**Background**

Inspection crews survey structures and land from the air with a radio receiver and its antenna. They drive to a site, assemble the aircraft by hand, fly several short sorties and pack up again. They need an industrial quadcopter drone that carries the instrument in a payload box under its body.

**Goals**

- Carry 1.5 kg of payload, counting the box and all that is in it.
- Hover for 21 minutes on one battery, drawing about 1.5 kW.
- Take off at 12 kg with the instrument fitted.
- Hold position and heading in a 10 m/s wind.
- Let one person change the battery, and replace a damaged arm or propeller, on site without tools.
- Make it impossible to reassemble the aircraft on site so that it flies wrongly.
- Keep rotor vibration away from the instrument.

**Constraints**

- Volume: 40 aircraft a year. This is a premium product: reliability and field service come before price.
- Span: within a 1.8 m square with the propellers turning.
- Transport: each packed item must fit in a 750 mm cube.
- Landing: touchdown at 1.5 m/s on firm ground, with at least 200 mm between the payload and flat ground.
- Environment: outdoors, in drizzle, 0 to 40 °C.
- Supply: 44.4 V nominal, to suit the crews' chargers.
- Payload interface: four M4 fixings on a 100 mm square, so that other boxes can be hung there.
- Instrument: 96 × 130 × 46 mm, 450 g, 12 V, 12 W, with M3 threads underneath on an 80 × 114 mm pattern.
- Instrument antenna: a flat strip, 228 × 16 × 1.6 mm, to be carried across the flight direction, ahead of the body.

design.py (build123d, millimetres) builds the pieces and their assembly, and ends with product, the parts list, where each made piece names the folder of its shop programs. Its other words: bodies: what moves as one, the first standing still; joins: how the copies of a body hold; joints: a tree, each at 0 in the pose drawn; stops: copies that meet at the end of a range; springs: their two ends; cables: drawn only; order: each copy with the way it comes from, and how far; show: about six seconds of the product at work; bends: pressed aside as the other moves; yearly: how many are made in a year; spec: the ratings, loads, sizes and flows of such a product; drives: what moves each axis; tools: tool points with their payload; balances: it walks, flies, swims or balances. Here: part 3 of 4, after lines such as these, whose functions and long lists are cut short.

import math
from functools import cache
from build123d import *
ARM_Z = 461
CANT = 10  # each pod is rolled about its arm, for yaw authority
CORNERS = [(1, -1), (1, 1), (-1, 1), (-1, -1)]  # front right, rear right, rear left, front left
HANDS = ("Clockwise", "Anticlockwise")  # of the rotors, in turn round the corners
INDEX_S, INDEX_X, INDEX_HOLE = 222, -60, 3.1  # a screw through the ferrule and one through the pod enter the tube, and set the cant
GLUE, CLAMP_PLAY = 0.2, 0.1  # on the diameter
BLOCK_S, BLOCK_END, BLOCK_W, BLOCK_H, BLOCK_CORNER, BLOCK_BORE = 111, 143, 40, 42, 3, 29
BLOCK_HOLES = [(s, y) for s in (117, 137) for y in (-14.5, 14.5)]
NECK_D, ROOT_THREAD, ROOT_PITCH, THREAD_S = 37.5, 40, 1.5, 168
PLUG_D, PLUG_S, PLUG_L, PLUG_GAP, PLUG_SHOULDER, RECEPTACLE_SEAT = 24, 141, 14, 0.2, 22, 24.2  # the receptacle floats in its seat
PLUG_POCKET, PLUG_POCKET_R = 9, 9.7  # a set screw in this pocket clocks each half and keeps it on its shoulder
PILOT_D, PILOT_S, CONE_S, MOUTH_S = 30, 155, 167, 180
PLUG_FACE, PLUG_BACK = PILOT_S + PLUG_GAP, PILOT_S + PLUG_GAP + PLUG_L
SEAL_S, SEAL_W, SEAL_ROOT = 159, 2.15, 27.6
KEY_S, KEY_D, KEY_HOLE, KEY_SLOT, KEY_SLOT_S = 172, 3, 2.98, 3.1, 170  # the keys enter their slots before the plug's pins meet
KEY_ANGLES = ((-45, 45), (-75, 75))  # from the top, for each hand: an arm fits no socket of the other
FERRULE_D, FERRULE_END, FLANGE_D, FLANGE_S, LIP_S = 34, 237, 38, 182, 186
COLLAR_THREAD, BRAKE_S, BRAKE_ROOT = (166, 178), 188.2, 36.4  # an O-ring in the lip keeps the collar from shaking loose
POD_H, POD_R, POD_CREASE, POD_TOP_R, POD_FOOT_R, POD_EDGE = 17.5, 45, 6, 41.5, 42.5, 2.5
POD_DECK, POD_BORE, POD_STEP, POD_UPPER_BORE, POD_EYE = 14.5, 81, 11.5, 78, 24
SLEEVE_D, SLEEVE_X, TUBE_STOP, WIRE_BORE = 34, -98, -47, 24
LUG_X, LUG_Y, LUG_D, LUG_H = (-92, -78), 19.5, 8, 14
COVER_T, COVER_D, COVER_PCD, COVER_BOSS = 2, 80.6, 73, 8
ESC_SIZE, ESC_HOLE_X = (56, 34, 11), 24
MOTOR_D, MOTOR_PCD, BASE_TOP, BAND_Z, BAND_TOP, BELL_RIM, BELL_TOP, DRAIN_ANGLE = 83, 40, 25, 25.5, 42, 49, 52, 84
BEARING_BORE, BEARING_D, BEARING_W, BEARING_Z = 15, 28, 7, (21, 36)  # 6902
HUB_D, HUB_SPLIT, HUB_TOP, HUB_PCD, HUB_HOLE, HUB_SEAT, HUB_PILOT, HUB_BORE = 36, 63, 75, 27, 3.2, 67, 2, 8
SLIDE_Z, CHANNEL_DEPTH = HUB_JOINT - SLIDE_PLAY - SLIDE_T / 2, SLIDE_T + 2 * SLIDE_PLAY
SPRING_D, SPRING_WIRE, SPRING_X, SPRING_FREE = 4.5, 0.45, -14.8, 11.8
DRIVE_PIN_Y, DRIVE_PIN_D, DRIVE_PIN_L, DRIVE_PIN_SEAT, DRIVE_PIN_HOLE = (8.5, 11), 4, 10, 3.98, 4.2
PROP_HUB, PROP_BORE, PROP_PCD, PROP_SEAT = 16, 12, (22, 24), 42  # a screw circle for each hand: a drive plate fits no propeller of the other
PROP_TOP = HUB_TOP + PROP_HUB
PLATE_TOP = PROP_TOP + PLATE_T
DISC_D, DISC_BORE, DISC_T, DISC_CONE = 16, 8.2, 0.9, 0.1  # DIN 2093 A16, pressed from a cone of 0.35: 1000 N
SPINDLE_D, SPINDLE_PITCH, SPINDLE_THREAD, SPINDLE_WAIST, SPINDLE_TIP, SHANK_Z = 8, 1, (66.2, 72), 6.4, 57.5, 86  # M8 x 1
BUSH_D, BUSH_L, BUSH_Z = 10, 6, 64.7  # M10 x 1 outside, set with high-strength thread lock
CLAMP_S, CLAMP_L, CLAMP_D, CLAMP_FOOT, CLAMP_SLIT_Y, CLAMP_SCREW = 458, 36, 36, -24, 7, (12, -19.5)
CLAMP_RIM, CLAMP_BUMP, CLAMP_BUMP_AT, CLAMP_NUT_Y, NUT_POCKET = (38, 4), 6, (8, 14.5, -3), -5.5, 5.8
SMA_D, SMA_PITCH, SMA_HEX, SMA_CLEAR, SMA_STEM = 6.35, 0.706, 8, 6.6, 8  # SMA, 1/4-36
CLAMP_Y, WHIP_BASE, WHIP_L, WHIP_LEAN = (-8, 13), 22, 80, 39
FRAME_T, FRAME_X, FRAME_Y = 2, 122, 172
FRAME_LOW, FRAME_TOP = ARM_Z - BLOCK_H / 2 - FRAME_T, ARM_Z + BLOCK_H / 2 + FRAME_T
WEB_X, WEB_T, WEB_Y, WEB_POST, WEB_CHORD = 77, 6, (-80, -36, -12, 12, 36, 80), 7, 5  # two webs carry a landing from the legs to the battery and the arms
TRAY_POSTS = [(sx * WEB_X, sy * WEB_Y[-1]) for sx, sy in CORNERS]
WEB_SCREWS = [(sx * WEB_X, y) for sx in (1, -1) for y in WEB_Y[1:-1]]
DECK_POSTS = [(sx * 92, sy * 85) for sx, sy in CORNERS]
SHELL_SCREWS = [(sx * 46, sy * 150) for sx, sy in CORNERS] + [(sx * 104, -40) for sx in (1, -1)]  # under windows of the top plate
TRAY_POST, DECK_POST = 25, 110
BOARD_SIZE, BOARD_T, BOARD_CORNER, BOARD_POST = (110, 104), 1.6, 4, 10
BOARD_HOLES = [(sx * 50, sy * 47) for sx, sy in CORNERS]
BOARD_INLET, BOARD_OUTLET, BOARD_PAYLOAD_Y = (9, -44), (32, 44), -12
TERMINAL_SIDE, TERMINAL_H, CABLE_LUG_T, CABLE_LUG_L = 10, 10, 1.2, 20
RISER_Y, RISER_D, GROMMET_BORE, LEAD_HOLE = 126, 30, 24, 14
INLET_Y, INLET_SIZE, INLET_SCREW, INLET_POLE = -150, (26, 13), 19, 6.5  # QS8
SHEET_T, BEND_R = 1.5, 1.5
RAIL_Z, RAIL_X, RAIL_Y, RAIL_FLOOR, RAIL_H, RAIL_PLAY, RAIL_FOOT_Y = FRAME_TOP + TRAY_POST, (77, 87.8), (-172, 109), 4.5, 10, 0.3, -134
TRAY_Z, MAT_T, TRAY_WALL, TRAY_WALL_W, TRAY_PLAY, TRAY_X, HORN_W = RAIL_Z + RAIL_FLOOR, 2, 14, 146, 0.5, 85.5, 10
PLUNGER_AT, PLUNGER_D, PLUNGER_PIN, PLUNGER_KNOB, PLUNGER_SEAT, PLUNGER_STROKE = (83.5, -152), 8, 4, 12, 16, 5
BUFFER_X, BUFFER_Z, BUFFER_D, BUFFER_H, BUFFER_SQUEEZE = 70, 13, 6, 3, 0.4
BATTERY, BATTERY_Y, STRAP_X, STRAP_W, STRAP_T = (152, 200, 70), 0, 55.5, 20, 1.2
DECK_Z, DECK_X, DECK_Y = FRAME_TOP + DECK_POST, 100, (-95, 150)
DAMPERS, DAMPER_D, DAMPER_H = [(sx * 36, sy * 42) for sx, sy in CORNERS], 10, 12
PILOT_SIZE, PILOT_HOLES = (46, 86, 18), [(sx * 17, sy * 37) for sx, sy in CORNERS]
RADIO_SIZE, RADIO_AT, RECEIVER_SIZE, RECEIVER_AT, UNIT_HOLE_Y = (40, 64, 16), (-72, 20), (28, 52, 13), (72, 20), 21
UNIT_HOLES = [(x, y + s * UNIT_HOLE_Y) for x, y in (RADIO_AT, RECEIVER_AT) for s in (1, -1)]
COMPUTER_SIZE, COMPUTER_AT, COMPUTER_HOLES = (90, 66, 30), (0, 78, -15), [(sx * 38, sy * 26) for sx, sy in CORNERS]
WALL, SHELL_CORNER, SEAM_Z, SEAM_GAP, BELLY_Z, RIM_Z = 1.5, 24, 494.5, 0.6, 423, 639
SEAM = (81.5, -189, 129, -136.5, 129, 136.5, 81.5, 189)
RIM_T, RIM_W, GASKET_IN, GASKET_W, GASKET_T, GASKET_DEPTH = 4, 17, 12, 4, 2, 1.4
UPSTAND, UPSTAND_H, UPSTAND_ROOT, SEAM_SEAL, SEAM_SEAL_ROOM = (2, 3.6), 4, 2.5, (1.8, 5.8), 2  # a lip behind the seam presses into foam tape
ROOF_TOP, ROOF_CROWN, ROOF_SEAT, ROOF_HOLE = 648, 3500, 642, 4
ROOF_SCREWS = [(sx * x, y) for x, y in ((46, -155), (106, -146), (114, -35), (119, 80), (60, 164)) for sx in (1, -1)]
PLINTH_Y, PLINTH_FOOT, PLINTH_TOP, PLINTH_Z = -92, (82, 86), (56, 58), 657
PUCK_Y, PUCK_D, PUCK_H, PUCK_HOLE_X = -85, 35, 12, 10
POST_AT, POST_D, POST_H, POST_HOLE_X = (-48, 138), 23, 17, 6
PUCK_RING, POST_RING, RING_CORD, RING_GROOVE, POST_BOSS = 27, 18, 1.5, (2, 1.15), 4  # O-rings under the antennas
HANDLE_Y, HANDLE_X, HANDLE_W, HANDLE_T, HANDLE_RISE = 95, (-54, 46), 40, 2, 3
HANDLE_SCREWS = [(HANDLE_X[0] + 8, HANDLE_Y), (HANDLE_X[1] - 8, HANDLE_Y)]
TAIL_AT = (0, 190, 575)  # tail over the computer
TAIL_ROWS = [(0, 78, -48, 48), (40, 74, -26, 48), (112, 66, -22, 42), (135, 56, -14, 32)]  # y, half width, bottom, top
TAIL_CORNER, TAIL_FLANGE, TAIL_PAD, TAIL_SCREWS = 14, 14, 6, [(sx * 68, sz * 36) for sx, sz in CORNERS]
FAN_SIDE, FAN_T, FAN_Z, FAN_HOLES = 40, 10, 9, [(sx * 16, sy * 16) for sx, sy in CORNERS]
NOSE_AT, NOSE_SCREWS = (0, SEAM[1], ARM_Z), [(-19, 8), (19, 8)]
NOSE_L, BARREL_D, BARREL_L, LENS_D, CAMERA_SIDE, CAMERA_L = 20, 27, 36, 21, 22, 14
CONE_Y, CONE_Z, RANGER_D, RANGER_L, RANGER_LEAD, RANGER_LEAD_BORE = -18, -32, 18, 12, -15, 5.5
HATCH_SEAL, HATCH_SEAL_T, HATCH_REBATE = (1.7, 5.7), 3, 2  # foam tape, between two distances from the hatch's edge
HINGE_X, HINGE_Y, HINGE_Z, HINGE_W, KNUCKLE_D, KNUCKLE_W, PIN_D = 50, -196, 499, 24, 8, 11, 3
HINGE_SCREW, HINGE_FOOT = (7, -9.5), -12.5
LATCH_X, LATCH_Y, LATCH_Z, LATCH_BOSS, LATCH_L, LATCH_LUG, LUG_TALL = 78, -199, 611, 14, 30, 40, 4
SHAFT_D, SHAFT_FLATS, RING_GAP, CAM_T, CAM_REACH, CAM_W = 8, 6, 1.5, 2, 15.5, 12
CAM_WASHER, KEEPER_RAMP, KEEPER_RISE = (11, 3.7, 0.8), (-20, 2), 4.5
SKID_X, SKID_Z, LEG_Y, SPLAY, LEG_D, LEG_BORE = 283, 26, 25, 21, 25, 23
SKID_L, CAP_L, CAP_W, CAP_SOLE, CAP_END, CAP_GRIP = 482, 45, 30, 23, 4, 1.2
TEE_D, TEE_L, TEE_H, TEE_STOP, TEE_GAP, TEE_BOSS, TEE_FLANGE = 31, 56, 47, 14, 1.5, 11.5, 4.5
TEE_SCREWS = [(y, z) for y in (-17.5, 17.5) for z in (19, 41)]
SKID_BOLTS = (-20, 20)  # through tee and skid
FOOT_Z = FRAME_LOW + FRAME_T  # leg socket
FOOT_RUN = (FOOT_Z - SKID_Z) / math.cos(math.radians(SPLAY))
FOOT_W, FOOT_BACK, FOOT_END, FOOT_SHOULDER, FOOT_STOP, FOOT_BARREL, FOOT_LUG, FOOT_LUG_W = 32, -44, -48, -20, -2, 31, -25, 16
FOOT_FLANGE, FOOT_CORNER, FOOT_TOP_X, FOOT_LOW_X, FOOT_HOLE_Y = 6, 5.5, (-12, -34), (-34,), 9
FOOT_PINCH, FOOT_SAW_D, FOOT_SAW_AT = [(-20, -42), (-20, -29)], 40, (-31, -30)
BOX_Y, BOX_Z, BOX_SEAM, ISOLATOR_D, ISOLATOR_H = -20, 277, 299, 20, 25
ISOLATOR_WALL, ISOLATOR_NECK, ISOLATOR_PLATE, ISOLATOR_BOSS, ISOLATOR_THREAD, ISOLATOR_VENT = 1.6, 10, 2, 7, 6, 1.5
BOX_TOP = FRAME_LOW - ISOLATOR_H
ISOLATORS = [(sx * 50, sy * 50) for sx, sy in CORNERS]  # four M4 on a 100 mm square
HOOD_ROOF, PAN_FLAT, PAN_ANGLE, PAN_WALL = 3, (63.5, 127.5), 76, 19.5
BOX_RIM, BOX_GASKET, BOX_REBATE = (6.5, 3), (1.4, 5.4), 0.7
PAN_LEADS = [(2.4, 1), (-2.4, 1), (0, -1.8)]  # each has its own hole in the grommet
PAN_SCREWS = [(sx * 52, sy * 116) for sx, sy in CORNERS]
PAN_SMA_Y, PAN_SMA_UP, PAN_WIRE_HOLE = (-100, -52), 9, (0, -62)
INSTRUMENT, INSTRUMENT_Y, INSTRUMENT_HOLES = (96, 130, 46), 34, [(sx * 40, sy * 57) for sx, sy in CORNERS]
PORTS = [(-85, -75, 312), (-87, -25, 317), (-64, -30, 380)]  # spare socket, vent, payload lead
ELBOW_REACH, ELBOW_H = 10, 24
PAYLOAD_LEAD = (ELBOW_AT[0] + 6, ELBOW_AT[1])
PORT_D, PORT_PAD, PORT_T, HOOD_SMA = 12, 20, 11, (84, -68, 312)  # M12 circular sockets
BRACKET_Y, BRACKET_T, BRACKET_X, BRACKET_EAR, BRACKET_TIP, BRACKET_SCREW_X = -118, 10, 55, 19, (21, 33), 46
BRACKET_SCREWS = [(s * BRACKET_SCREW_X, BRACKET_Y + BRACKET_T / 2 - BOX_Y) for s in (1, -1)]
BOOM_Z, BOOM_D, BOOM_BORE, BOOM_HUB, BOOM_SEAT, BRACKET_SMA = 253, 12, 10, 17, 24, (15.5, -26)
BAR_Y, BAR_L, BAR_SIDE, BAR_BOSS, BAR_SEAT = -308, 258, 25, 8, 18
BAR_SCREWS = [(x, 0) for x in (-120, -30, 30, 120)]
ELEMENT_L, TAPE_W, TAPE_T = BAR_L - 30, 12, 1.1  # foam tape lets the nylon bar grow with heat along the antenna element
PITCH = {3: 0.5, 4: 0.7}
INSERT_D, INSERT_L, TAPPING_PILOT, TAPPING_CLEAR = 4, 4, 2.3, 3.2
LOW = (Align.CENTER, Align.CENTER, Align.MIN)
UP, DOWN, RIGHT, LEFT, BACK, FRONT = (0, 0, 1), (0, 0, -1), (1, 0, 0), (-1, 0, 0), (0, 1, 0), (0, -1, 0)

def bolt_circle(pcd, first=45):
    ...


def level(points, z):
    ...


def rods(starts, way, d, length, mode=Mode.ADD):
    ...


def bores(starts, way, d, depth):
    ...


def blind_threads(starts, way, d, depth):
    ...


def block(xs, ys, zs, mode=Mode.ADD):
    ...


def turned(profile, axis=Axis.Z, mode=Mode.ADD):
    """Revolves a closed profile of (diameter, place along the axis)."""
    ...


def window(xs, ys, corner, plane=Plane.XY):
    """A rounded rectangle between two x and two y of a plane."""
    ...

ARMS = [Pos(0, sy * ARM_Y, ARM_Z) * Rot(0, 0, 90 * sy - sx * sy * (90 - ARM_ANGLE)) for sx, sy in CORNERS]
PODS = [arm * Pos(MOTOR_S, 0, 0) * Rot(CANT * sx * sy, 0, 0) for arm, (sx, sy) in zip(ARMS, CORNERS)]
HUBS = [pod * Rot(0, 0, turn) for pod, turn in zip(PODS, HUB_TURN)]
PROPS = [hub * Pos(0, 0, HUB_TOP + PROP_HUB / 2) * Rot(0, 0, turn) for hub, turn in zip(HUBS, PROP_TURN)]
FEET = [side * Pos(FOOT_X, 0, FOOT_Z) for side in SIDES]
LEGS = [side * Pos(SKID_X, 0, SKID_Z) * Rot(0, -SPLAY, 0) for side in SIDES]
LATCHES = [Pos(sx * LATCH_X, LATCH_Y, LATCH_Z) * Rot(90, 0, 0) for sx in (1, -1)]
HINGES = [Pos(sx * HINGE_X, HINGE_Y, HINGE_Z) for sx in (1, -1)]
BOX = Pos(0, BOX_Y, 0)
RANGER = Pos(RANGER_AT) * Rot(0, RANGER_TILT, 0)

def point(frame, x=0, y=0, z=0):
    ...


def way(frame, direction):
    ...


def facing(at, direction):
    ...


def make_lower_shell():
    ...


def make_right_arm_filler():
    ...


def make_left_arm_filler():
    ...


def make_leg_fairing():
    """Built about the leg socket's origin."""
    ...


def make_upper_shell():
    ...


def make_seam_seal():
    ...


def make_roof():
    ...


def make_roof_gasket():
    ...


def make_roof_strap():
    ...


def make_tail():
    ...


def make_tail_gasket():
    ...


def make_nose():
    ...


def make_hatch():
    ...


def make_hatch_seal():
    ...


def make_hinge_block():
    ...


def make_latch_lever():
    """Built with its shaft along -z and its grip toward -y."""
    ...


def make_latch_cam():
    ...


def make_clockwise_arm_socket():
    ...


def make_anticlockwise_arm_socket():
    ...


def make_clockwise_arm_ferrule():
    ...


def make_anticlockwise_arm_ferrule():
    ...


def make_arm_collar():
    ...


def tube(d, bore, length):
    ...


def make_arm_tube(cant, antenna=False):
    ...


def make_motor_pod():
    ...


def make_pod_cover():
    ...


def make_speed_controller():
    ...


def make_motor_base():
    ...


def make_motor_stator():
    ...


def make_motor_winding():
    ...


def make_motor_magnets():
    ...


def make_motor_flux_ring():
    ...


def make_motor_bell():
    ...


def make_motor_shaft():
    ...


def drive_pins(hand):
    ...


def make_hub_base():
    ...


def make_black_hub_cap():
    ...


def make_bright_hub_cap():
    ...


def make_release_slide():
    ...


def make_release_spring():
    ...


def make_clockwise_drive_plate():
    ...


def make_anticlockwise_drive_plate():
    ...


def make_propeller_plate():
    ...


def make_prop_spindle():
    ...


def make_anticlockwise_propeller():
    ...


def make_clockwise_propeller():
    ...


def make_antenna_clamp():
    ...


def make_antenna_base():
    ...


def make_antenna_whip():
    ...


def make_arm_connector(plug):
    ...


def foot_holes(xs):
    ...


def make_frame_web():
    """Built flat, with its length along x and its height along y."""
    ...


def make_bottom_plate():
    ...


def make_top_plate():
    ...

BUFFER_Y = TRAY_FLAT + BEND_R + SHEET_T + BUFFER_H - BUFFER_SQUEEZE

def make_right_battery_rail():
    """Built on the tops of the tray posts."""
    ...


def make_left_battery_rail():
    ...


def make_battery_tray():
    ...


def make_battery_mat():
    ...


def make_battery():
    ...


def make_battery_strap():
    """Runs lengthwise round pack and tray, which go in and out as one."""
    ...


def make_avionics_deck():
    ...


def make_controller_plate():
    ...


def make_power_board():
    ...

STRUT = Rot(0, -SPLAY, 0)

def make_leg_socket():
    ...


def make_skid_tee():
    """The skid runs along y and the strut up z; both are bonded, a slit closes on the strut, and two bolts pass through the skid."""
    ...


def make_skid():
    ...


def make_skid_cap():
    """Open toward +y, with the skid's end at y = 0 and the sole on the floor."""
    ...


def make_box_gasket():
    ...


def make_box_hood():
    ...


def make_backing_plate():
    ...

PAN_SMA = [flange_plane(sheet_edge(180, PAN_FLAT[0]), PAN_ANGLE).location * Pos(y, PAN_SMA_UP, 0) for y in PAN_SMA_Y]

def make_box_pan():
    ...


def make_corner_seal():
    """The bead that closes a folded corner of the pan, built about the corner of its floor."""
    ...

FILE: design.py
def make_boom_bracket():
    """Its top lies under the pan and its front face at y = 0."""
    boom = (0, BOOM_Z - BOX_Z)
    right = [(BRACKET_TIP[0], -BRACKET_TIP[1]), (BRACKET_X - 8, -BRACKET_EAR), (BRACKET_X, -BRACKET_EAR), (BRACKET_X, 0)]
    with BuildPart() as bracket:
        with BuildSketch(Plane.XZ) as face:
            Polygon(*right, *[(-x, z) for x, z in reversed(right)], align=None)
            fillet([v for v in face.vertices() if -BRACKET_X < v.X < BRACKET_X], 4)
            with Locations((25, -9), (-25, -9)):
                RectangleRounded(28, 11, 3.5, mode=Mode.SUBTRACT)
        extrude(amount=BRACKET_T, dir=BACK)
        rods([(0, 0, boom[1])], BACK, BOOM_HUB, BOOM_SEAT + 3)
        bores([(0, 0, boom[1])], BACK, BOOM_D + GLUE, BOOM_SEAT)
        bores([(0, 0, boom[1])], BACK, 8, BOOM_SEAT + 3)
        bores([(s * BRACKET_SMA[0], 0, BRACKET_SMA[1]) for s in (1, -1)], BACK, SMA_D, BRACKET_T)
        blind_threads([(s * BRACKET_SCREW_X, BRACKET_T / 2, 0) for s in (1, -1)], DOWN, 4, 10)
    return bracket.part


def make_antenna_bar():
    half, side = BAR_L / 2, BAR_SIDE / 2
    with BuildPart() as bar:
        Box(BAR_L, BAR_SIDE, BAR_SIDE)
        fillet(bar.edges(), 1.5)
        loft([window((-w, w), (-h, h), 4, Plane.XZ.offset(-y)) for w, h, y in ((22, side - 1.6, side), (12, side - 1.6, side + BAR_BOSS))])
        # open below, for the antenna element
        block((WALL - half, half - WALL), (WALL - side, side - WALL), (-side, side - WALL), Mode.SUBTRACT)
        block((-10, 10), (-3, side), (WALL - side, side - 1))
        rods(level(BAR_SCREWS, WALL - side), UP, 7, BAR_SIDE - WALL - 1)
        bores(level(BAR_SCREWS, WALL - side), UP, TAPPING_PILOT, 10)
        bores([(0, side + BAR_BOSS, 0)], FRONT, BOOM_D + GLUE, BAR_SEAT)
        bores([(0, side + BAR_BOSS, 0)], FRONT, 7, side + BAR_BOSS + 3)
    return bar.part


def make_bar_lid():
    with BuildPart() as lid:
        Box(BAR_L - 2 * WALL - 1, BAR_SIDE - 2 * WALL - 0.6, WALL, align=LOW)
        bores(level(BAR_SCREWS, 0), UP, TAPPING_CLEAR, WALL)
    return lid.part


# ---------------------------------------------------------------- bought parts


def make_screw(standard, d, length):
    """Head on z = 0, shank toward -z."""
    head_d, head_h, key = {("ISO4762", 3): (5.5, 3, 2.5), ("ISO4762", 4): (7, 4, 3), ("ISO7380", 3): (5.7, 1.65, 2), ("ISO7380", 4): (7.6, 2.2, 2.5),
                           ("TAPPING", 2.9): (5.5, 2.4, 1.8), ("TAPPING", 2.2): (4.2, 1.8, 1.4)}[standard, d]
    crown_line = {"ISO4762": [(1, 0.9), (0.9, 1)], "ISO7380": [(1, 0.15), (0.91, 0.4), (0.48, 1)], "TAPPING": [(1, 0.5), (0.66, 1)]}[standard]
    tip = [(0.2 * d, -length), (d, 0.8 * d - length)] if standard == "TAPPING" else [(0.77 * d, -length), (d, 0.12 * d - length)]
    with BuildPart() as screw:
        turned([(0, -length), *tip, (d, 0), (head_d, 0), *[(head_d * a, head_h * b) for a, b in crown_line], (0, head_h)])
        with BuildSketch(Plane.XY.offset(head_h)):
            RegularPolygon(key / 2, 6, major_radius=False)
        extrude(amount=-0.55 * head_h, mode=Mode.SUBTRACT)
    return screw.part


def make_hexagon(flats, height, bore, stud=0.0, depth=None):
    """A nut, or a standoff with a stud below or a tapped hole in each end."""
    with BuildPart() as hexagon:
        with BuildSketch():
            RegularPolygon(flats / 2, 6, major_radius=False)
        extrude(amount=height)
        bores([(0, 0, height)], DOWN, bore, depth or height)
        if stud:
            rods([(0, 0, 0)], DOWN, bore, stud)
        elif depth:
            bores([(0, 0, 0)], UP, bore, depth)
    return hexagon.part


def make_lock_nut():
    with BuildPart() as nut:
        with BuildSketch():
            RegularPolygon(5.5 / 2, 6, major_radius=False)
        extrude(amount=2.4)
        turned([(0, 2.4), (5.2, 2.4), (4.4, 4), (0, 4)])
        bores([(0, 0, 0)], UP, 3, 4)
    return nut.part


def make_insert():
    with BuildPart() as insert:
        turned([(3, 0), (3, -INSERT_L), (INSERT_D, -INSERT_L), (INSERT_D, 0)])
    return insert.part


def make_dowel(d, length):
    with BuildPart() as dowel:
        turned([(0, 0), (d - 0.6, 0), (d, 0.3), (d, length - 0.3), (d - 0.6, length), (0, length)])
    return dowel.part


def make_set_screw(length):
    """Top on z = 0."""
    with BuildPart() as screw:
        turned([(0, -length), (2.3, -length), (3, 0.35 - length), (3, 0), (0, 0)])
        with BuildSketch():
            RegularPolygon(0.75, 6, major_radius=False)
        extrude(amount=-2, mode=Mode.SUBTRACT)
    return screw.part


def make_disc_spring():
    with BuildPart() as spring:
        turned([(DISC_BORE, DISC_CONE), (DISC_D, 0), (DISC_D, DISC_T), (DISC_BORE, DISC_T + DISC_CONE)])
    return spring.part


def make_plunger_body():
    with BuildPart() as body:
        turned([(PLUNGER_PIN, -9), (PLUNGER_D, -9), (PLUNGER_D, 0), (PLUNGER_D + 2, 0), (PLUNGER_D + 2, 6), (PLUNGER_PIN, 6)])
    return body.part


def make_plunger_pin():
    tip, pin = 1.5 - PLUNGER_SEAT, PLUNGER_PIN - 0.04
    with BuildPart() as plunger:
        turned([(0, tip), (pin - 1, tip), (pin, tip + 0.5), (pin, 6), (8, 6), (8, 13), (PLUNGER_KNOB, 15), (PLUNGER_KNOB, 19), (0, 19)])
    return plunger.part


def make_buffer():
    with BuildPart() as buffer:
        turned([(0, -BUFFER_H), (BUFFER_D - 1, -BUFFER_H), (BUFFER_D, 0), (0, 0)])
    return buffer.part


def make_fan():
    with BuildPart() as fan:
        with BuildSketch():
            RectangleRounded(FAN_SIDE, FAN_SIDE, 3)
            Circle(FAN_SIDE / 2 - 1, mode=Mode.SUBTRACT)
            Circle(9)
        extrude(amount=FAN_T)
        with PolarLocations(14, 4):
            Box(11, 2, 1.5, align=LOW)
        with Locations((0, 0, 6)), PolarLocations(13, 7):
            Box(10, 8, 0.8, rotation=(40, 0, 0))
        bores(level(FAN_HOLES, 0), UP, 3, FAN_T)
    return fan.part


def make_power_terminal():
    with BuildPart() as terminal:
        Box(TERMINAL_SIDE, TERMINAL_SIDE, TERMINAL_H, align=LOW)
        bores([(0, 0, 0)], UP, 4, TERMINAL_H)
    return terminal.part


def make_cable_lug():
    with BuildPart() as lug:
        extrude(window((-5, 5), (-12, 5), 3), CABLE_LUG_T)
        rods([(0, -CABLE_LUG_L, 3.5)], BACK, 7.5, 11)
        bores([(0, 0, 0)], UP, 4.3, CABLE_LUG_T)
    return lug.part


def make_o_ring(bore, cord):
    with BuildPart() as seal:
        Torus((bore + cord) / 2, cord / 2)
    return seal.part


def make_bobbin(d, height, thread, depth):
    with BuildPart() as bobbin:
        turned([(0, 0), (d, 0), (d, 2), (0.85 * d, height / 2), (d, height - 2), (d, height), (0, height)])
        bores([(0, 0, 0)], UP, thread, depth)
        bores([(0, 0, height)], DOWN, thread, depth)
    return bobbin.part


def make_payload_isolator():
    """A hollow, vented silicone ball bonded to two threaded steel ends, as it hangs under the box's weight."""
    ends, middle = (((0, 0, 0), UP), ((0, 0, ISOLATOR_H), DOWN)), (0, 0, ISOLATOR_H / 2)
    with BuildPart() as isolator:
        rods([(0, 0, 0)], UP, ISOLATOR_NECK, ISOLATOR_H)
        with Locations(middle):
            Sphere(ISOLATOR_D / 2)
            Sphere(ISOLATOR_D / 2 - ISOLATOR_WALL, mode=Mode.SUBTRACT)
        bores([middle], BACK, ISOLATOR_VENT, ISOLATOR_D)
        for end, inward in ends:
            rods([end], inward, ISOLATOR_D, ISOLATOR_PLATE)
            rods([end], inward, ISOLATOR_BOSS, ISOLATOR_THREAD)
            bores([end], inward, 4, ISOLATOR_THREAD)
    return isolator.part


def make_grommet(hole, bore, sheet):
    with BuildPart() as grommet:
        turned([(bore, -1.5), (hole + 3, -1.5), (hole + 3, 0), (hole, 0), (hole, sheet), (hole + 3, sheet), (hole + 3, sheet + 1.5), (bore, sheet + 1.5)])
    return grommet.part


def make_pan_grommet():
    with BuildPart() as grommet:
        add(make_grommet(LEAD_HOLE, 0, SHEET_T))
        bores(level(PAN_LEADS, -2), UP, 2, 6)
    return grommet.part


def make_unit(size, holes, ports=0, fins=0):
    """A cased electronic unit with tapped holes in its underside and sockets in its +y end."""
    width, length, height = size
    with BuildPart() as unit:
        extrude(window((-width / 2, width / 2), (-length / 2, length / 2), 3), height)
        chamfer(unit.faces().sort_by(Axis.Z)[-1].edges(), 1)
        bores(level(holes, 0), UP, 3, 6)
        for k in range(ports):
            x = (k - (ports - 1) / 2) * (width - 6) / ports
            block((x - 3.5, x + 3.5), (length / 2 - 1, length / 2), (height / 2 - 2.5, height / 2 + 2.5), Mode.SUBTRACT)
        for k in range(fins):
            x = (k - (fins - 1) / 2) * (width - 12) / fins
            block((x - 2, x + 2), (-length / 2, length / 2), (height - 7, height), Mode.SUBTRACT)
    return unit.part


def make_roof_antenna(d, height, hole_x):
    with BuildPart() as antenna:
        Cylinder(d / 2, height, align=LOW)
        fillet(antenna.edges().sort_by(Axis.Z)[-1], 1.5)
        bores([(s * hole_x, 0, 0) for s in (1, -1)], UP, 3, 6)
    return antenna.part


def make_camera():
    with BuildPart() as camera:
        block((-CAMERA_SIDE / 2, CAMERA_SIDE / 2), (-CAMERA_L, 0), (-CAMERA_SIDE / 2, CAMERA_SIDE / 2))
        rods([(0, 0, 0)], FRONT, LENS_D, BARREL_L + 1)
        with Locations(Plane.XZ.offset(BARREL_L - 2)):
            Cone(3.5, LENS_D / 2 - 1.5, 3, align=LOW, mode=Mode.SUBTRACT)
    return camera.part


def make_range_finder():
    with BuildPart() as ranger:
        Cylinder(RANGER_D / 2, RANGER_L, align=LOW)
        bores([(x, 0, 0) for x in (-4, 4)], UP, 6, 1)
    return ranger.part


def inlet_section(inset, z):
    x, y = (side / 2 - inset for side in INLET_SIZE)
    return window((-x, x), (-y, y), 2, Plane.XY.offset(z))


def make_battery_socket():  # QS8 panel socket
    with BuildPart() as socket:
        extrude(window((-INLET_SCREW - 5, INLET_SCREW + 5), (-9, 9), 4), 5)
        extrude(inlet_section(0, -12), 26)
        extrude(inlet_section(1, 4), 10, mode=Mode.SUBTRACT)
        bores([(s * INLET_SCREW, 0, 0) for s in (1, -1)], UP, 3, 5)
    return socket.part


def make_battery_plug():  # QS8-S
    with BuildPart() as plug:
        extrude(inlet_section(0.98, 0), 10)
        extrude(inlet_section(0, 10), 14)
    return plug.part


def make_panel_socket():  # M12 circular
    with BuildPart() as socket:
        turned([(0, -PORT_T - 4), (PORT_D, -PORT_T - 4), (PORT_D, 0), (16, 0), (16, 3), (PORT_D, 3), (PORT_D, 10), (14.5, 10), (14.5, 15), (9, 15), (9, 9), (0, 9)])
    return socket.part


def make_vent_plug():  # M12 thread
    with BuildPart() as vent:
        turned([(0, -PORT_T - 4), (PORT_D, -PORT_T - 4), (PORT_D, 0), (16, 0), (16, 2), (14, 2), (14, 5), (12, 6), (0, 6)])
    return vent.part


def make_elbow_socket():  # M12 circular, with its barrel along +y
    with BuildPart() as elbow:
        turned([(0, -PORT_T - 4), (PORT_D, -PORT_T - 4), (PORT_D, 0), (16, 0), (16, 2), (PORT_D, 2), (PORT_D, ELBOW_REACH), (0, ELBOW_REACH)])
        rods([(0, -9, ELBOW_REACH)], BACK, 14.5, ELBOW_H + 9)
    return elbow.part


def make_coax_socket():  # SMA bulkhead
    with BuildPart() as socket:
        with BuildSketch():
            RegularPolygon(SMA_HEX / 2, 6, major_radius=False)
        extrude(amount=2)
        rods([(0, 0, -SMA_STEM)], UP, SMA_D, SMA_STEM + 8)
    return socket.part


def make_coax_plug():  # SMA
    with BuildPart() as plug:
        turned([(SMA_D, 0), (8.5, 0), (8.5, 9), (5, 10), (5, 18), (0, 18), (0, 6), (SMA_D, 6)])
    return plug.part


def make_antenna_element():
    with BuildPart() as element:
        Box(ELEMENT_L, BOARD_T, BAR_SIDE - 9)
    return element.part


def make_antenna_tape():
    with BuildPart() as tape:
        Box(ELEMENT_L, TAPE_T, TAPE_W)
    return tape.part

# ---------------------------------------------------------------- places

# All are A2 stainless. Machine screws get medium thread lock, or a nylon patch where they go into a plastic case; the tapping screws and lock nuts need none.
FASTENERS = {
    "Socket screw": ("ISO7380", 4, 10), "Leg socket screw": ("ISO7380", 4, 10), "Isolator screw": ("ISO7380", 4, 10),
    "Motor screw": ("ISO7380", 4, 10), "Bracket screw": ("ISO7380", 4, 10), "Strut pinch screw": ("ISO4762", 4, 16),
    "Standoff screw": ("ISO7380", 3, 8), "Shell screw": ("ISO7380", 3, 8), "Tray screw": ("ISO7380", 3, 8), "Roof screw": ("ISO7380", 3, 8),
    "Antenna screw": ("ISO7380", 3, 8), "Computer screw": ("ISO7380", 3, 8), "Pan screw": ("ISO7380", 3, 8), "Deck screw": ("ISO7380", 3, 10),
    "Board screw": ("ISO7380", 3, 6), "Inlet screw": ("ISO7380", 3, 6), "Damper screw": ("ISO7380", 3, 6), "Avionics screw": ("ISO7380", 3, 6),
    "Controller screw": ("ISO7380", 3, 6), "Instrument screw": ("ISO7380", 3, 6), "Propeller screw": ("ISO7380", 3, 22),
    "Cover screw": ("ISO4762", 3, 8), "Pod pinch screw": ("ISO4762", 3, 14), "Hub screw": ("ISO4762", 3, 20),
    "Clamp screw": ("ISO7380", 3, 25), "Tee screw": ("ISO4762", 3, 30), "Skid screw": ("ISO4762", 3, 40), "Index screw": ("ISO7380", 3, 4),
    "Web screw": ("ISO7380", 3, 8), "Fan screw": ("ISO7380", 3, 8), "Terminal screw": ("ISO7380", 4, 10),
    "Nose screw": ("TAPPING", 2.9, 9.5), "Cam screw": ("TAPPING", 2.9, 9.5), "Lid screw": ("TAPPING", 2.9, 9.5), "Strap screw": ("TAPPING", 2.9, 9.5),
    "Tail screw": ("TAPPING", 2.9, 13), "Hinge screw": ("TAPPING", 2.2, 6.5)}
WORLD = Location()
BOARD_Z, PILOT_Z = FRAME_LOW + FRAME_T + BOARD_POST, DECK_Z + 2 * SHEET_T + DAMPER_H
BATTERY_Z = TRAY_Z + SHEET_T + MAT_T
CLAMPS = [ARMS[k] * Pos(CLAMP_S, 0, 0) * Rot(0, 0, turn) for k, turn in ((0, 180), (1, 0), (3, 0))]
WHIP_SEATS = [clamp * facing((0, 0, CLAMP_FOOT), DOWN) for clamp in CLAMPS[1:]]
WHIP_WAYS = [DOWN, (-math.sin(math.radians(WHIP_LEAN)), 0, -math.cos(math.radians(WHIP_LEAN)))]
HOOD_COAX = BOX * facing(HOOD_SMA, RIGHT)
BOX_COAX = [*[BOX * Pos(0, 0, BOX_Z) * seat * Rot(180, 0, 0) for seat in PAN_SMA],
            *[facing((s * BRACKET_SMA[0], BRACKET_Y, BOX_Z + BRACKET_SMA[1]), FRONT) for s in (1, -1)]]
BOX_PORTS = [BOX * Plane(origin=port, x_dir=FRONT, z_dir=LEFT).location for port in PORTS]
COMPUTER, BAR = Pos(TAIL_AT) * Pos(COMPUTER_AT), Pos(0, BAR_Y, BOOM_Z)
BOOM_START, BOOM_END = BAR_Y + BAR_SIDE / 2 + BAR_BOSS - BAR_SEAT, BRACKET_Y + BOOM_SEAT
STRUT_L = FOOT_RUN + FOOT_STOP - TEE_STOP
CAM_Z = -LATCH_L - RING_GAP - CAM_T
PLUNGERS = [Pos(s * PLUNGER_AT[0], BATTERY_Y + PLUNGER_AT[1], RAIL_Z + PLUNGER_SEAT) for s in (1, -1)]
TERMINALS = [Pos(s * BOARD_INLET[0], BOARD_INLET[1], BOARD_Z + BOARD_T) for s in (-1, 1)]
FAN = Pos(TAIL_AT) * Pos(0, TAIL_ROWS[-1][0] - WALL, FAN_Z) * Rot(90, 0, 0)


def seats(frames, points, direction):
    """Places for fasteners whose heads look along direction, at each point of each frame."""
    return [frame * facing(p, direction) for frame in frames for p in points]


if __name__ == "__main__":
    screw = {name: make_screw(*size) for name, size in FASTENERS.items()}
    insert, lock_nut, coax_socket, coax_plug = make_insert(), make_lock_nut(), make_coax_socket(), make_coax_plug()
    cw_socket, ccw_socket, cw_ferrule, ccw_ferrule = make_clockwise_arm_socket(), make_anticlockwise_arm_socket(), make_clockwise_arm_ferrule(), make_anticlockwise_arm_ferrule()
    collar, key, o_ring, long_set_screw, short_set_screw = make_arm_collar(), make_dowel(KEY_D, 8), make_o_ring(27, RING_CORD), make_set_screw(8), make_set_screw(5)
    receptacle, arm_plug, plain_tube, drilled_tube = make_arm_connector(False), make_arm_connector(True), make_arm_tube(-CANT), make_arm_tube(CANT, True)
    pod, pod_cover, esc, clamp = make_motor_pod(), make_pod_cover(), make_speed_controller(), make_antenna_clamp()
    motor_base, stator, winding, magnets = make_motor_base(), make_motor_stator(), make_motor_winding(), make_motor_magnets()
    flux_ring, bell, shaft = make_motor_flux_ring(), make_motor_bell(), make_motor_shaft()
    outer_ring, inner_ring = tube(BEARING_D, 19.3, BEARING_W), tube(19.2, BEARING_BORE, BEARING_W)
    hub_base, black_cap, bright_cap, slide, spring = make_hub_base(), make_black_hub_cap(), make_bright_hub_cap(), make_release_slide(), make_release_spring()
    spindle, disc_spring, hub_bush, prop_plate = make_prop_spindle(), make_disc_spring(), tube(BUSH_D, SPINDLE_D, BUSH_L), make_propeller_plate()
    cw_drive, ccw_drive, drive_pin = make_clockwise_drive_plate(), make_anticlockwise_drive_plate(), make_dowel(DRIVE_PIN_D, DRIVE_PIN_L)
    cw_prop, ccw_prop = make_clockwise_propeller(), make_anticlockwise_propeller()
    web, terminal, cable_lug, corner_seal = make_frame_web(), make_power_terminal(), make_cable_lug(), make_corner_seal()
    plunger_body, plunger_pin, buffer = make_plunger_body(), make_plunger_pin(), make_buffer()
    right_filler, left_filler, fairing = make_right_arm_filler(), make_left_arm_filler(), make_leg_fairing()
    leg_socket, tee, skid_cap = make_leg_socket(), make_skid_tee(), make_skid_cap()
    strut, skid = tube(LEG_D, LEG_BORE, STRUT_L), make_skid()
    hinge_block, hinge_pin, lever, cam, latch_ring = make_hinge_block(), make_dowel(PIN_D, HINGE_W), make_latch_lever(), make_latch_cam(), make_o_ring(SHAFT_D, 2)
    collar_ring = make_o_ring(FERRULE_D, RING_CORD)
    cam_washer = tube(*CAM_WASHER)
    standoff, board_post = make_hexagon(5.5, BLOCK_H, 3, depth=8), make_hexagon(5.5, BOARD_POST, 3)
    tray_post, deck_post = make_hexagon(5.5, TRAY_POST, 3, 8, 8), make_hexagon(6, DECK_POST, 3, 8, 8)
    isolator, damper = make_payload_isolator(), make_bobbin(DAMPER_D, DAMPER_H, 3, 5)
    battery_strap, antenna_base, whip = make_battery_strap(), make_antenna_base(), make_antenna_whip()
    port_nut, coax_nut = make_hexagon(15, 3, PORT_D), make_hexagon(SMA_HEX, 2, SMA_D)

    assembly = Compound(children=[
        Pos(0, 0, FRAME_LOW) * make_bottom_plate(),  # Bottom plate-1
        Pos(0, 0, FRAME_TOP - FRAME_T) * make_top_plate(),  # Top plate-1
        *[arm * cw_socket for arm in ARMS[0::2]],  # Clockwise arm socket
        *[arm * ccw_socket for arm in ARMS[1::2]],  # Anticlockwise arm socket
        *[arm * Pos(PLUG_S, 0, 0) * receptacle for arm in ARMS],  # Arm receptacle
        *[arm * Pos(PLUG_S + PLUG_POCKET, 0, PLUG_POCKET_R + 0.3 + 8) * long_set_screw for arm in ARMS],  # Receptacle screw
        *[at * screw["Socket screw"] for at in seats(ARMS, level(BLOCK_HOLES, FRAME_LOW - ARM_Z), DOWN)],  # Socket screw
        *[at * screw["Socket screw"] for at in seats(ARMS, level(BLOCK_HOLES, FRAME_TOP - ARM_Z), UP)],  # Socket screw
        *[foot * leg_socket for foot in FEET],  # Leg socket
        *[at * screw["Leg socket screw"] for at in seats([WORLD], level(foot_holes(FOOT_LOW_X), FRAME_LOW), DOWN)],  # Leg socket screw
        *[at * screw["Leg socket screw"] for at in seats([WORLD], level(foot_holes(FOOT_TOP_X), FRAME_TOP), UP)],  # Leg socket screw
        *[Pos(s * WEB_X, 0, ARM_Z) * Plane.YZ.location * web for s in (1, -1)],  # Frame web
        *[at * screw["Web screw"] for at in seats([WORLD], level(WEB_SCREWS + TRAY_POSTS, FRAME_LOW), DOWN) + seats([WORLD], level(WEB_SCREWS, FRAME_TOP), UP)],  # Web screw
        *[Pos(x, y, FOOT_Z) * standoff for x, y in DECK_POSTS],  # Frame standoff
        *[at * screw["Standoff screw"] for at in seats([WORLD], level(DECK_POSTS, FRAME_LOW), DOWN)],  # Standoff screw
        *[Pos(x, y, FOOT_Z) * board_post for x, y in BOARD_HOLES],  # Board post
        Pos(0, 0, BOARD_Z) * make_power_board(),  # Power board-1
        *[at * terminal for at in TERMINALS],  # Power terminal
        *[at * Pos(0, 0, TERMINAL_H) * cable_lug for at in TERMINALS],  # Cable lug
        *[at * Pos(0, 0, TERMINAL_H + CABLE_LUG_T) * screw["Terminal screw"] for at in TERMINALS],  # Terminal screw
        *[at * screw["Board screw"] for at in seats([WORLD], level(BOARD_HOLES, FRAME_LOW), DOWN)],  # Board screw
        *[at * screw["Board screw"] for at in seats([WORLD], level(BOARD_HOLES, BOARD_Z + BOARD_T), UP)],  # Board screw
        Pos(0, RISER_Y, FRAME_TOP - FRAME_T) * make_grommet(RISER_D, GROMMET_BORE, FRAME_T),  # Frame grommet-1
        Pos(0, INLET_Y, FRAME_TOP) * make_battery_socket(),  # Battery socket-1
        *[facing((s * INLET_SCREW, INLET_Y, FRAME_TOP - FRAME_T), DOWN) * screw["Inlet screw"] for s in (1, -1)],  # Inlet screw
        *[Pos(x, y, FRAME_TOP) * tray_post for x, y in TRAY_POSTS],  # Tray post
        Pos(0, BATTERY_Y, RAIL_Z) * make_right_battery_rail(),  # Right battery rail-1
        Pos(0, BATTERY_Y, RAIL_Z) * make_left_battery_rail(),  # Left battery rail-1
        *[Pos(x, y, TRAY_Z - 2) * screw["Tray screw"] for x, y in TRAY_POSTS],  # Tray screw
        *[facing((s * BUFFER_X, BATTERY_Y + BUFFER_Y, RAIL_Z + BUFFER_Z), BACK) * buffer for s in (1, -1)],  # Tray buffer
        *[at * plunger_body for at in PLUNGERS],  # Plunger body
        *[at * plunger_pin for at in PLUNGERS],  # Plunger pin
        Pos(0, BATTERY_Y, TRAY_Z) * make_battery_tray(),  # Battery tray-1
        Pos(0, BATTERY_Y, TRAY_Z + SHEET_T) * make_battery_mat(),  # Battery mat-1
        Pos(0, BATTERY_Y, BATTERY_Z) * make_battery(),  # Battery-1
        *[Pos(s * STRAP_X, BATTERY_Y, TRAY_Z) * battery_strap for s in (1, -1)],  # Battery strap
        Pos(0, INLET_Y, FRAME_TOP + 4) * make_battery_plug(),  # Battery plug-1
        *[Pos(x, y, FRAME_TOP) * deck_post for x, y in DECK_POSTS],  # Deck post
        Pos(0, 0, DECK_Z) * make_avionics_deck(),  # Avionics deck-1
        Pos(0, RISER_Y, DECK_Z) * make_grommet(RISER_D, GROMMET_BORE, SHEET_T),  # Deck grommet-1
        *[Pos(x, y, DECK_Z + SHEET_T) * damper for x, y in DAMPERS],  # Controller damper
        Pos(0, 0, PILOT_Z - SHEET_T) * make_controller_plate(),  # Controller plate-1
        *[at * screw["Damper screw"] for at in seats([WORLD], level(DAMPERS, DECK_Z), DOWN) + seats([WORLD], level(DAMPERS, PILOT_Z), UP)],  # Damper screw
        Pos(0, 0, PILOT_Z) * make_unit(PILOT_SIZE, PILOT_HOLES, ports=4),  # Flight controller-1
        Pos(*RADIO_AT, DECK_Z + SHEET_T) * make_unit(RADIO_SIZE, [(0, UNIT_HOLE_Y), (0, -UNIT_HOLE_Y)], ports=3, fins=4),  # Data radio-1
        Pos(*RECEIVER_AT, DECK_Z + SHEET_T) * make_unit(RECEIVER_SIZE, [(0, UNIT_HOLE_Y), (0, -UNIT_HOLE_Y)], ports=2),  # Command receiver-1
        *[at * screw["Avionics screw"] for at in seats([WORLD], level(PILOT_HOLES, PILOT_Z - SHEET_T) + level(UNIT_HOLES, DECK_Z), DOWN)],  # Avionics screw

        make_lower_shell(),  # Lower shell-1
        *[Pos(x, y, FRAME_LOW) * insert for x, y in SHELL_SCREWS],  # Shell insert
        *[Pos(x, y, FOOT_Z) * screw["Shell screw"] for x, y in SHELL_SCREWS],  # Shell screw
        *[ARMS[k] * right_filler for k in (0, 2)],  # Right arm filler
        *[ARMS[k] * left_filler for k in (1, 3)],  # Left arm filler
        *[foot * fairing for foot in FEET],  # Leg fairing
        Pos(NOSE_AT) * make_nose(),  # Nose-1
        Pos(NOSE_AT) * make_camera(),  # Pilot camera-1
        Pos(NOSE_AT) * RANGER * make_range_finder(),  # Range finder-1
        *[at * screw["Nose screw"] for at in seats([Pos(NOSE_AT)], [(x, WALL, z) for x, z in NOSE_SCREWS], BACK)],  # Nose screw
        *[hinge * hinge_block for hinge in HINGES],  # Hinge block
        *[at * screw["Hinge screw"] for at in seats(HINGES, [(s * HINGE_SCREW[0], SEAM[1] + WALL - HINGE_Y, HINGE_SCREW[1]) for s in (1, -1)], BACK)],  # Hinge screw
        *[at * hinge_pin for at in seats(HINGES, [(-HINGE_W / 2, 0, 0)], RIGHT)],  # Hinge pin
        make_hatch(),  # Battery hatch-1
        *[latch * lever for latch in LATCHES],  # Latch lever
        *[latch * Pos(0, 0, -LATCH_L - RING_GAP / 2) * latch_ring for latch in LATCHES],  # Latch O-ring
        *[latch * Pos(0, 0, CAM_Z) * Rot(0, 0, turn) * cam for latch, turn in zip(LATCHES, (0, 180))],  # Latch cam
        *[at * cam_washer for at in seats(LATCHES, [(0, 0, CAM_Z)], DOWN)],  # Cam washer
        *[at * screw["Cam screw"] for at in seats(LATCHES, [(0, 0, CAM_Z - CAM_WASHER[2])], DOWN)],  # Cam screw
        make_upper_shell(),  # Upper shell-1
        make_hatch_seal(),  # Hatch seal-1
        Pos(0, 0, SEAM_Z + UPSTAND_H + SEAM_SEAL_ROOM - HATCH_SEAL_T) * make_seam_seal(),  # Seam seal-1
        *[Pos(x, y, DECK_Z + SHEET_T + 3) * screw["Deck screw"] for x, y in DECK_POSTS],  # Deck screw
        Pos(TAIL_AT) * make_tail(),  # Tail-1
        Pos(TAIL_AT) * Pos(0, GASKET_T - GASKET_DEPTH, 0) * Rot(90, 0, 0) * make_tail_gasket(),  # Tail gasket-1
        FAN * make_fan(),  # Tail fan-1
        *[at * screw["Fan screw"] for at in seats([FAN], level(FAN_HOLES, -WALL), DOWN)],  # Fan screw
        *[at * screw["Tail screw"] for at in seats([Pos(TAIL_AT)], [(x, -TAIL_PAD, z) for x, z in TAIL_SCREWS], FRONT)],  # Tail screw
        COMPUTER * Rot(0, 0, 180) * make_unit(COMPUTER_SIZE, COMPUTER_HOLES, ports=5, fins=10),  # Mission computer-1
        *[at * screw["Computer screw"] for at in seats([COMPUTER], level(COMPUTER_HOLES, -4), DOWN)],  # Computer screw
        *[Pos(x, y, RIM_Z) * insert for x, y in ROOF_SCREWS],  # Roof insert
        Pos(0, 0, RIM_Z - GASKET_DEPTH) * make_roof_gasket(),  # Roof gasket-1
        make_roof(),  # Roof-1
        *[Pos(x, y, ROOF_SEAT) * screw["Roof screw"] for x, y in ROOF_SCREWS],  # Roof screw
        Pos(0, PUCK_Y, PLINTH_Z - RING_GROOVE[1] / 2) * make_o_ring(PUCK_RING, RING_CORD),  # Satellite antenna O-ring-1
        Pos(*POST_AT, ROOF_TOP - 1 - RING_GROOVE[1] / 2) * make_o_ring(POST_RING, RING_CORD),  # Post antenna O-ring-1
        Pos(0, PUCK_Y, PLINTH_Z) * make_roof_antenna(PUCK_D, PUCK_H, PUCK_HOLE_X),  # Satellite antenna-1
        Pos(*POST_AT, ROOF_TOP - 1) * make_roof_antenna(POST_D, POST_H, POST_HOLE_X),  # Post antenna-1
        *[facing((s * PUCK_HOLE_X, PUCK_Y, PLINTH_Z - WALL - 1), DOWN) * screw["Antenna screw"] for s in (1, -1)],  # Antenna screw
        *[facing((POST_AT[0] + s * POST_HOLE_X, POST_AT[1], ROOF_TOP - 1 - POST_BOSS), DOWN) * screw["Antenna screw"] for s in (1, -1)],  # Antenna screw
        Pos(0, HANDLE_Y, ROOF_TOP + 1) * make_roof_strap(),  # Roof strap-1
        *[Pos(x, y, ROOF_TOP + 1 + HANDLE_T) * screw["Strap screw"] for x, y in HANDLE_SCREWS],  # Strap screw

        *[arm * cw_ferrule for arm in ARMS[0::2]],  # Clockwise arm ferrule
        *[arm * ccw_ferrule for arm in ARMS[1::2]],  # Anticlockwise arm ferrule
        *[arm * Rot(angle, 0, 0) * Pos(KEY_S, 0, PLUG_SHOULDER / 2 - 0.5) * key for k, arm in enumerate(ARMS) for angle in KEY_ANGLES[k % 2]],  # Arm key
        *[arm * facing((SEAL_S + SEAL_W / 2, 0, 0), RIGHT) * o_ring for arm in ARMS],  # Arm O-ring
        *[arm * Pos(PLUG_FACE, 0, 0) * arm_plug for arm in ARMS],  # Arm plug
        *[arm * Pos(PLUG_FACE + PLUG_POCKET, 0, PLUG_POCKET_R + 5) * short_set_screw for arm in ARMS],  # Plug screw
        *[arm * collar for arm in ARMS],  # Arm collar
        *[arm * facing((BRAKE_S + SEAL_W / 2, 0, 0), RIGHT) * collar_ring for arm in ARMS],  # Collar O-ring
        *[ARMS[k] * plain_tube for k in (0, 2)],  # Arm tube
        *[ARMS[k] * drilled_tube for k in (1, 3)],  # Antenna arm tube
        *[at * clamp for at in CLAMPS],  # Antenna clamp
        *[at * screw["Clamp screw"] for at in seats(CLAMPS, [(s * CLAMP_SCREW[0], CLAMP_Y[1], CLAMP_SCREW[1]) for s in (1, -1)], BACK)],  # Clamp screw
        *[at * lock_nut for at in seats(CLAMPS, [(s * CLAMP_SCREW[0], CLAMP_NUT_Y, CLAMP_SCREW[1]) for s in (1, -1)], FRONT)],  # Clamp nut
        *[at * coax_socket for at in WHIP_SEATS],  # Antenna socket
        *[at * Pos(0, 0, 2) * antenna_base for at in WHIP_SEATS],  # Antenna base
        *[facing(point(at, 0, 0, WHIP_BASE - 1), lean) * whip for at, lean in zip(WHIP_SEATS, WHIP_WAYS)],  # Antenna whip
        *[at * pod for at in PODS],  # Motor pod
        *[at * screw["Index screw"] for at in seats(ARMS, [(INDEX_S, 0, FERRULE_D / 2)], UP) + seats(PODS, [(INDEX_X, 0, -SLEEVE_D / 2)], DOWN)],  # Index screw
        *[at * screw["Pod pinch screw"] for at in seats(PODS, [(x, s * LUG_Y, LUG_H / 2) for x in LUG_X for s in (1, -1)], UP)],  # Pod pinch screw
        *[at * Pos(0, 0, -POD_H) * pod_cover for at in PODS],  # Pod cover
        *[at * screw["Cover screw"] for at in seats(PODS, level(bolt_circle(COVER_PCD), -POD_H), DOWN)],  # Cover screw
        *[at * Pos(0, 0, COVER_T - POD_H) * esc for at in PODS],  # Speed controller
        *[at * screw["Controller screw"] for at in seats(PODS, [(s * ESC_HOLE_X, 0, -POD_H) for s in (1, -1)], DOWN)],  # Controller screw
        *[at * motor_base for at in PODS],  # Motor base
        *[at * stator for at in PODS],  # Motor stator
        *[at * winding for at in PODS],  # Motor winding
        *[at * Pos(0, 0, z) * outer_ring for at in PODS for z in BEARING_Z],  # Motor bearing outer ring
        *[at * Pos(0, 0, z) * inner_ring for at in PODS for z in BEARING_Z],  # Motor bearing inner ring
        *[at * screw["Motor screw"] for at in seats(PODS, level(bolt_circle(MOTOR_PCD), POD_DECK), DOWN)],  # Motor screw
        *[hub * magnets for hub in HUBS],  # Motor magnets
        *[hub * flux_ring for hub in HUBS],  # Motor flux ring
        *[hub * bell for hub in HUBS],  # Motor bell
        *[hub * shaft for hub in HUBS],  # Motor shaft
        *[hub * hub_base for hub in HUBS[0::2]],  # Black hub base
        *[hub * hub_base for hub in HUBS[1::2]],  # Bright hub base
        *[hub * black_cap for hub in HUBS[0::2]],  # Black hub cap
        *[hub * bright_cap for hub in HUBS[1::2]],  # Bright hub cap
        *[hub * Pos(0, 0, BUSH_Z) * hub_bush for hub in HUBS],  # Hub insert
        *[at * screw["Hub screw"] for at in seats(HUBS, level(bolt_circle(HUB_PCD), HUB_SEAT), UP)],  # Hub screw
        *[hub * Pos(0, 0, SLIDE_Z) * slide for hub in HUBS],  # Release slide
        *[at * spring for at in seats(HUBS, [(SPRING_X, 0, SLIDE_Z)], RIGHT)],  # Release spring
        *[hub * spindle for hub in HUBS[0::2]],  # Black spindle
        *[hub * spindle for hub in HUBS[1::2]],  # Bright spindle
        *[hub * Pos(0, 0, HUB_TOP) * cw_drive for hub in HUBS[0::2]],  # Clockwise drive plate
        *[hub * Pos(0, 0, HUB_TOP) * ccw_drive for hub in HUBS[1::2]],  # Anticlockwise drive plate
        *[hub * Pos(x, y, HUB_TOP - DRIVE_PIN_L) * drive_pin for k, hub in enumerate(HUBS) for x, y in drive_pins(k % 2)],  # Drive pin
        *[hub * Pos(0, 0, PLATE_TOP) * disc_spring for hub in HUBS],  # Disc spring
        *[hub * Pos(0, 0, PROP_TOP) * prop_plate for hub in HUBS],  # Propeller plate
        *[at * cw_prop for at in PROPS[0::2]],  # Clockwise propeller
        *[at * ccw_prop for at in PROPS[1::2]],  # Anticlockwise propeller
        *[at * screw["Propeller screw"] for k, hub in enumerate(HUBS) for at in seats([hub], level(bolt_circle(PROP_PCD[k % 2]), PLATE_TOP), UP)],  # Propeller screw

        *[leg * Pos(0, 0, TEE_STOP) * strut for leg in LEGS],  # Leg strut
        *[at * screw["Strut pinch screw"] for at in seats(FEET, [point(STRUT, x, -FOOT_LUG_W / 2, z) for x, z in FOOT_PINCH], FRONT)],  # Strut pinch screw
        *[leg * tee for leg in LEGS],  # Skid tee
        *[at * screw["Tee screw"] for at in seats(LEGS, [(TEE_BOSS, y, z) for y, z in TEE_SCREWS], RIGHT)],  # Tee screw
        *[at * lock_nut for at in seats(LEGS, [(-TEE_BOSS, y, z) for y, z in TEE_SCREWS], LEFT)],  # Tee nut
        *[at * screw["Skid screw"] for at in seats(LEGS, [(TEE_D / 2 + 0.5, y, 0) for y in SKID_BOLTS], RIGHT)],  # Skid screw
        *[at * lock_nut for at in seats(LEGS, [(-TEE_D / 2 - 0.5, y, 0) for y in SKID_BOLTS], LEFT)],  # Skid nut
        *[Plane((leg.position.X, -SKID_L / 2, SKID_Z), way(leg, RIGHT), BACK).location * skid for leg in LEGS],  # Skid
        *[Pos(sx * SKID_X, 0, SKID_Z) * Rot(0, 0, turn) * Pos(0, -SKID_L / 2, 0) * skid_cap for sx in (1, -1) for turn in (0, 180)],  # Skid cap

        *[BOX * Pos(x, y, BOX_TOP) * isolator for x, y in ISOLATORS],  # Payload isolator
        *[at * screw["Isolator screw"] for at in seats([BOX], level(ISOLATORS, FOOT_Z), UP)],  # Isolator screw
        *[at * screw["Isolator screw"] for at in seats([BOX], level(ISOLATORS, BOX_TOP - HOOD_ROOF - FRAME_T), DOWN)],  # Isolator screw
        BOX * make_box_hood(),  # Box hood-1
        BOX * Pos(0, 0, BOX_TOP - HOOD_ROOF - FRAME_T) * make_backing_plate(),  # Backing plate-1
        *[at * insert for at in seats([BOX], level(PAN_SCREWS, BOX_Z + SHEET_T), DOWN)],  # Hood insert
        BOX_PORTS[0] * make_panel_socket(),  # Panel socket-1
        BOX_PORTS[1] * make_vent_plug(),  # Box vent-1
        BOX_PORTS[2] * make_elbow_socket(),  # Elbow socket-1
        *[at * Pos(0, 0, -PORT_T - 3) * port_nut for at in BOX_PORTS],  # Panel nut
        BOX * Pos(0, 0, BOX_Z) * make_box_pan(),  # Box pan-1
        *[at * screw["Pan screw"] for at in seats([BOX], level(PAN_SCREWS, BOX_Z), DOWN)],  # Pan screw
        BOX * Pos(0, 0, BOX_SEAM + BOX_REBATE - GASKET_T) * make_box_gasket(),  # Box gasket-1
        *[BOX * Pos(sx * PAN_FLAT[0], sy * PAN_FLAT[1], BOX_Z) * Rot(0, 0, 90 * (k - 1)) * corner_seal for k, (sx, sy) in enumerate(CORNERS)],  # Corner seal
        Pos(*PAYLOAD_LEAD, BELLY_Z) * make_grommet(LEAD_HOLE, 9, WALL),  # Lead grommet-1
        BOX * Pos(*PAN_WIRE_HOLE, BOX_Z) * make_pan_grommet(),  # Pan grommet-1
        *[at * coax_socket for at in BOX_COAX[:2]],  # Coax socket
        *[at * coax_socket for at in BOX_COAX[2:]],  # Bracket socket
        HOOD_COAX * coax_socket,  # Hood socket-1
        *[at * Pos(0, 0, -SHEET_T - 2) * coax_nut for at in BOX_COAX[:2]],  # Coax nut
        *[at * Pos(0, 0, 2) * coax_plug for at in BOX_COAX[:2]],  # Coax plug
        BOX * Pos(0, INSTRUMENT_Y, BOX_Z + SHEET_T) * Rot(0, 0, 180) * make_unit(INSTRUMENT, INSTRUMENT_HOLES, ports=6, fins=10),  # Survey instrument-1
        *[at * screw["Instrument screw"] for at in seats([BOX * Pos(0, INSTRUMENT_Y, 0)], level(INSTRUMENT_HOLES, BOX_Z), DOWN)],  # Instrument screw
        Pos(0, BRACKET_Y, BOX_Z) * make_boom_bracket(),  # Boom bracket-1
        *[at * screw["Bracket screw"] for at in seats([BOX], level(BRACKET_SCREWS, BOX_Z + SHEET_T), UP)],  # Bracket screw
        facing((0, BOOM_START, BOOM_Z), BACK) * tube(BOOM_D, BOOM_BORE, BOOM_END - BOOM_START),  # Boom-1
        BAR * make_antenna_bar(),  # Antenna bar-1
        BAR * Pos(0, WALL + TAPE_T / 2 - BAR_SIDE / 2, 0) * make_antenna_tape(),  # Antenna tape-1

        BAR * Pos(0, WALL + TAPE_T + BOARD_T / 2 - BAR_SIDE / 2, 0) * make_antenna_element(),  # Antenna element-1
        BAR * Pos(0, 0, -BAR_SIDE / 2) * make_bar_lid(),  # Bar lid-1
        *[at * screw["Lid screw"] for at in seats([BAR], level(BAR_SCREWS, -BAR_SIDE / 2), DOWN)],  # Lid screw
    ])


# ---------------------------------------------------------------- product

ROTORS = ["front right", "rear right", "rear left", "front left"]
WHITE, BLACK, ANODISED, BRIGHT = "white paint", "#1b1c1f plastic", "#1d1e22 anodised aluminium", "aluminium"
AL, AL_SHEET, AL_STRONG = "aluminium 6061-T6", "aluminium 5052-H32", "aluminium 7075-T6"
A2, PIN_STEEL = "stainless steel 304", "stainless steel 420"
MOTOR = "brushless outrunner motor 7214, 36N42P, 100 rpm per volt, 12S, 1200 W, sensorless, with two 6902 bearings"
HOVER_RPM, TOP_RPM = 2700, 3800  # at the top speed a propeller takes 2.1 N m, or 23 A at 41 V, and the four lift nearly twice the weight
BLACK_SCREWS = ("Strut pinch screw", "Controller screw", "Propeller screw", "Cover screw", "Pod pinch screw", "Clamp screw", "Tee screw", "Skid screw", "Index screw", "Lid screw")
DIPOLE = "hinged dipole antenna 2.4 GHz, SMA"
PLUNGER = f"spring index plunger {PLUNGER_PIN} mm, stroke {PLUNGER_STROKE}, with a plain body and a rest position"
SOFT_TAPE = f"self-adhesive soft EPDM foam tape {HATCH_SEAL_T} x 4, 15 kPa at a third"


def made(material, finish, folder=None):
    return {"material": material, "finish": finish, "folder": folder}


def bought(name, material, finish, grams, threads=()):
    return {"bought": name, "material": material, "finish": finish, "grams": grams, **({"threads": list(threads)} if threads else {})}


def stainless(name, black=False):
    return {"bought": name, "material": A2, "finish": "blackened steel" if black else "stainless steel"}


def thread(male, d, start, end, pitch=None):
    return {"male": male, "d": d, "pitch": pitch or PITCH[d], "from": start, "to": end}


def tapped(points, z=0, depth=6, d=3):
    return [thread(False, d, (x, y, z), (x, y, z + depth)) for x, y in points]


def carbon(d, bore, length, more=""):
    grams = round(math.pi / 4 * (d * d - bore * bore) * length * 0.00155)
    return bought(f"roll-wrapped carbon fibre tube {d} x {bore}, cut to {length:.0f}{more}", "carbon fibre", "#17181a plastic", grams)


def post(name, length, grams, stud):
    lower = thread(True, 3, (0, 0, 0), (0, 0, -8)) if stud else thread(False, 3, (0, 0, 0), (0, 0, min(8, length / 2)))
    return bought(f"hexagon standoff M3 x {length}, {name}", AL, BRIGHT, grams, [lower, thread(False, 3, (0, 0, length), (0, 0, max(length - 8, length / 2)))])


def copies(name, count, first=1):
    return [f"{name}-{first + k}" for k in range(count)]


def share(name, k, count=1):
    """The copies that belong to the k-th arm, leg or latch."""
    return copies(name, count, k * count + 1)


def handed(k, even, odd):
    return f"{(even, odd)[k % 2]}-{k // 2 + 1}"


def put(names, direction=UP, travel=40, frame=WORLD, **more):
    return {"put": [names] if isinstance(names, str) else names, "from": way(frame, direction), "travel": travel, **more}


def group(name, first, others, direction, travel, frame=WORLD, **more):
    """Steps that build a group aside and then put it in."""
    return [{"group": name, "steps": [{"put": [first]}, *others]}, put("@" + name, direction, travel, frame, **more)]


PIECES = {
    "Bottom plate": made(AL_STRONG, ANODISED), "Top plate": made(AL_STRONG, ANODISED), "Avionics deck": made(AL_SHEET, BRIGHT),
    "Controller plate": made(AL_SHEET, BRIGHT), "Battery tray": made(AL_SHEET, BRIGHT), "Battery mat": made("foam", "black foam"),
    "Power board": made("FR4", "green"), "Leg socket": made(AL, ANODISED), "Frame web": made(AL, ANODISED),
    "Right battery rail": made("PA12", BLACK), "Left battery rail": made("PA12", BLACK),
    **{f"{hand} arm socket": {**made(AL, ANODISED), "threads": [thread(True, ROOT_THREAD, (MOUTH_S, 0, 0), (THREAD_S, 0, 0), ROOT_PITCH)]} for hand in HANDS},
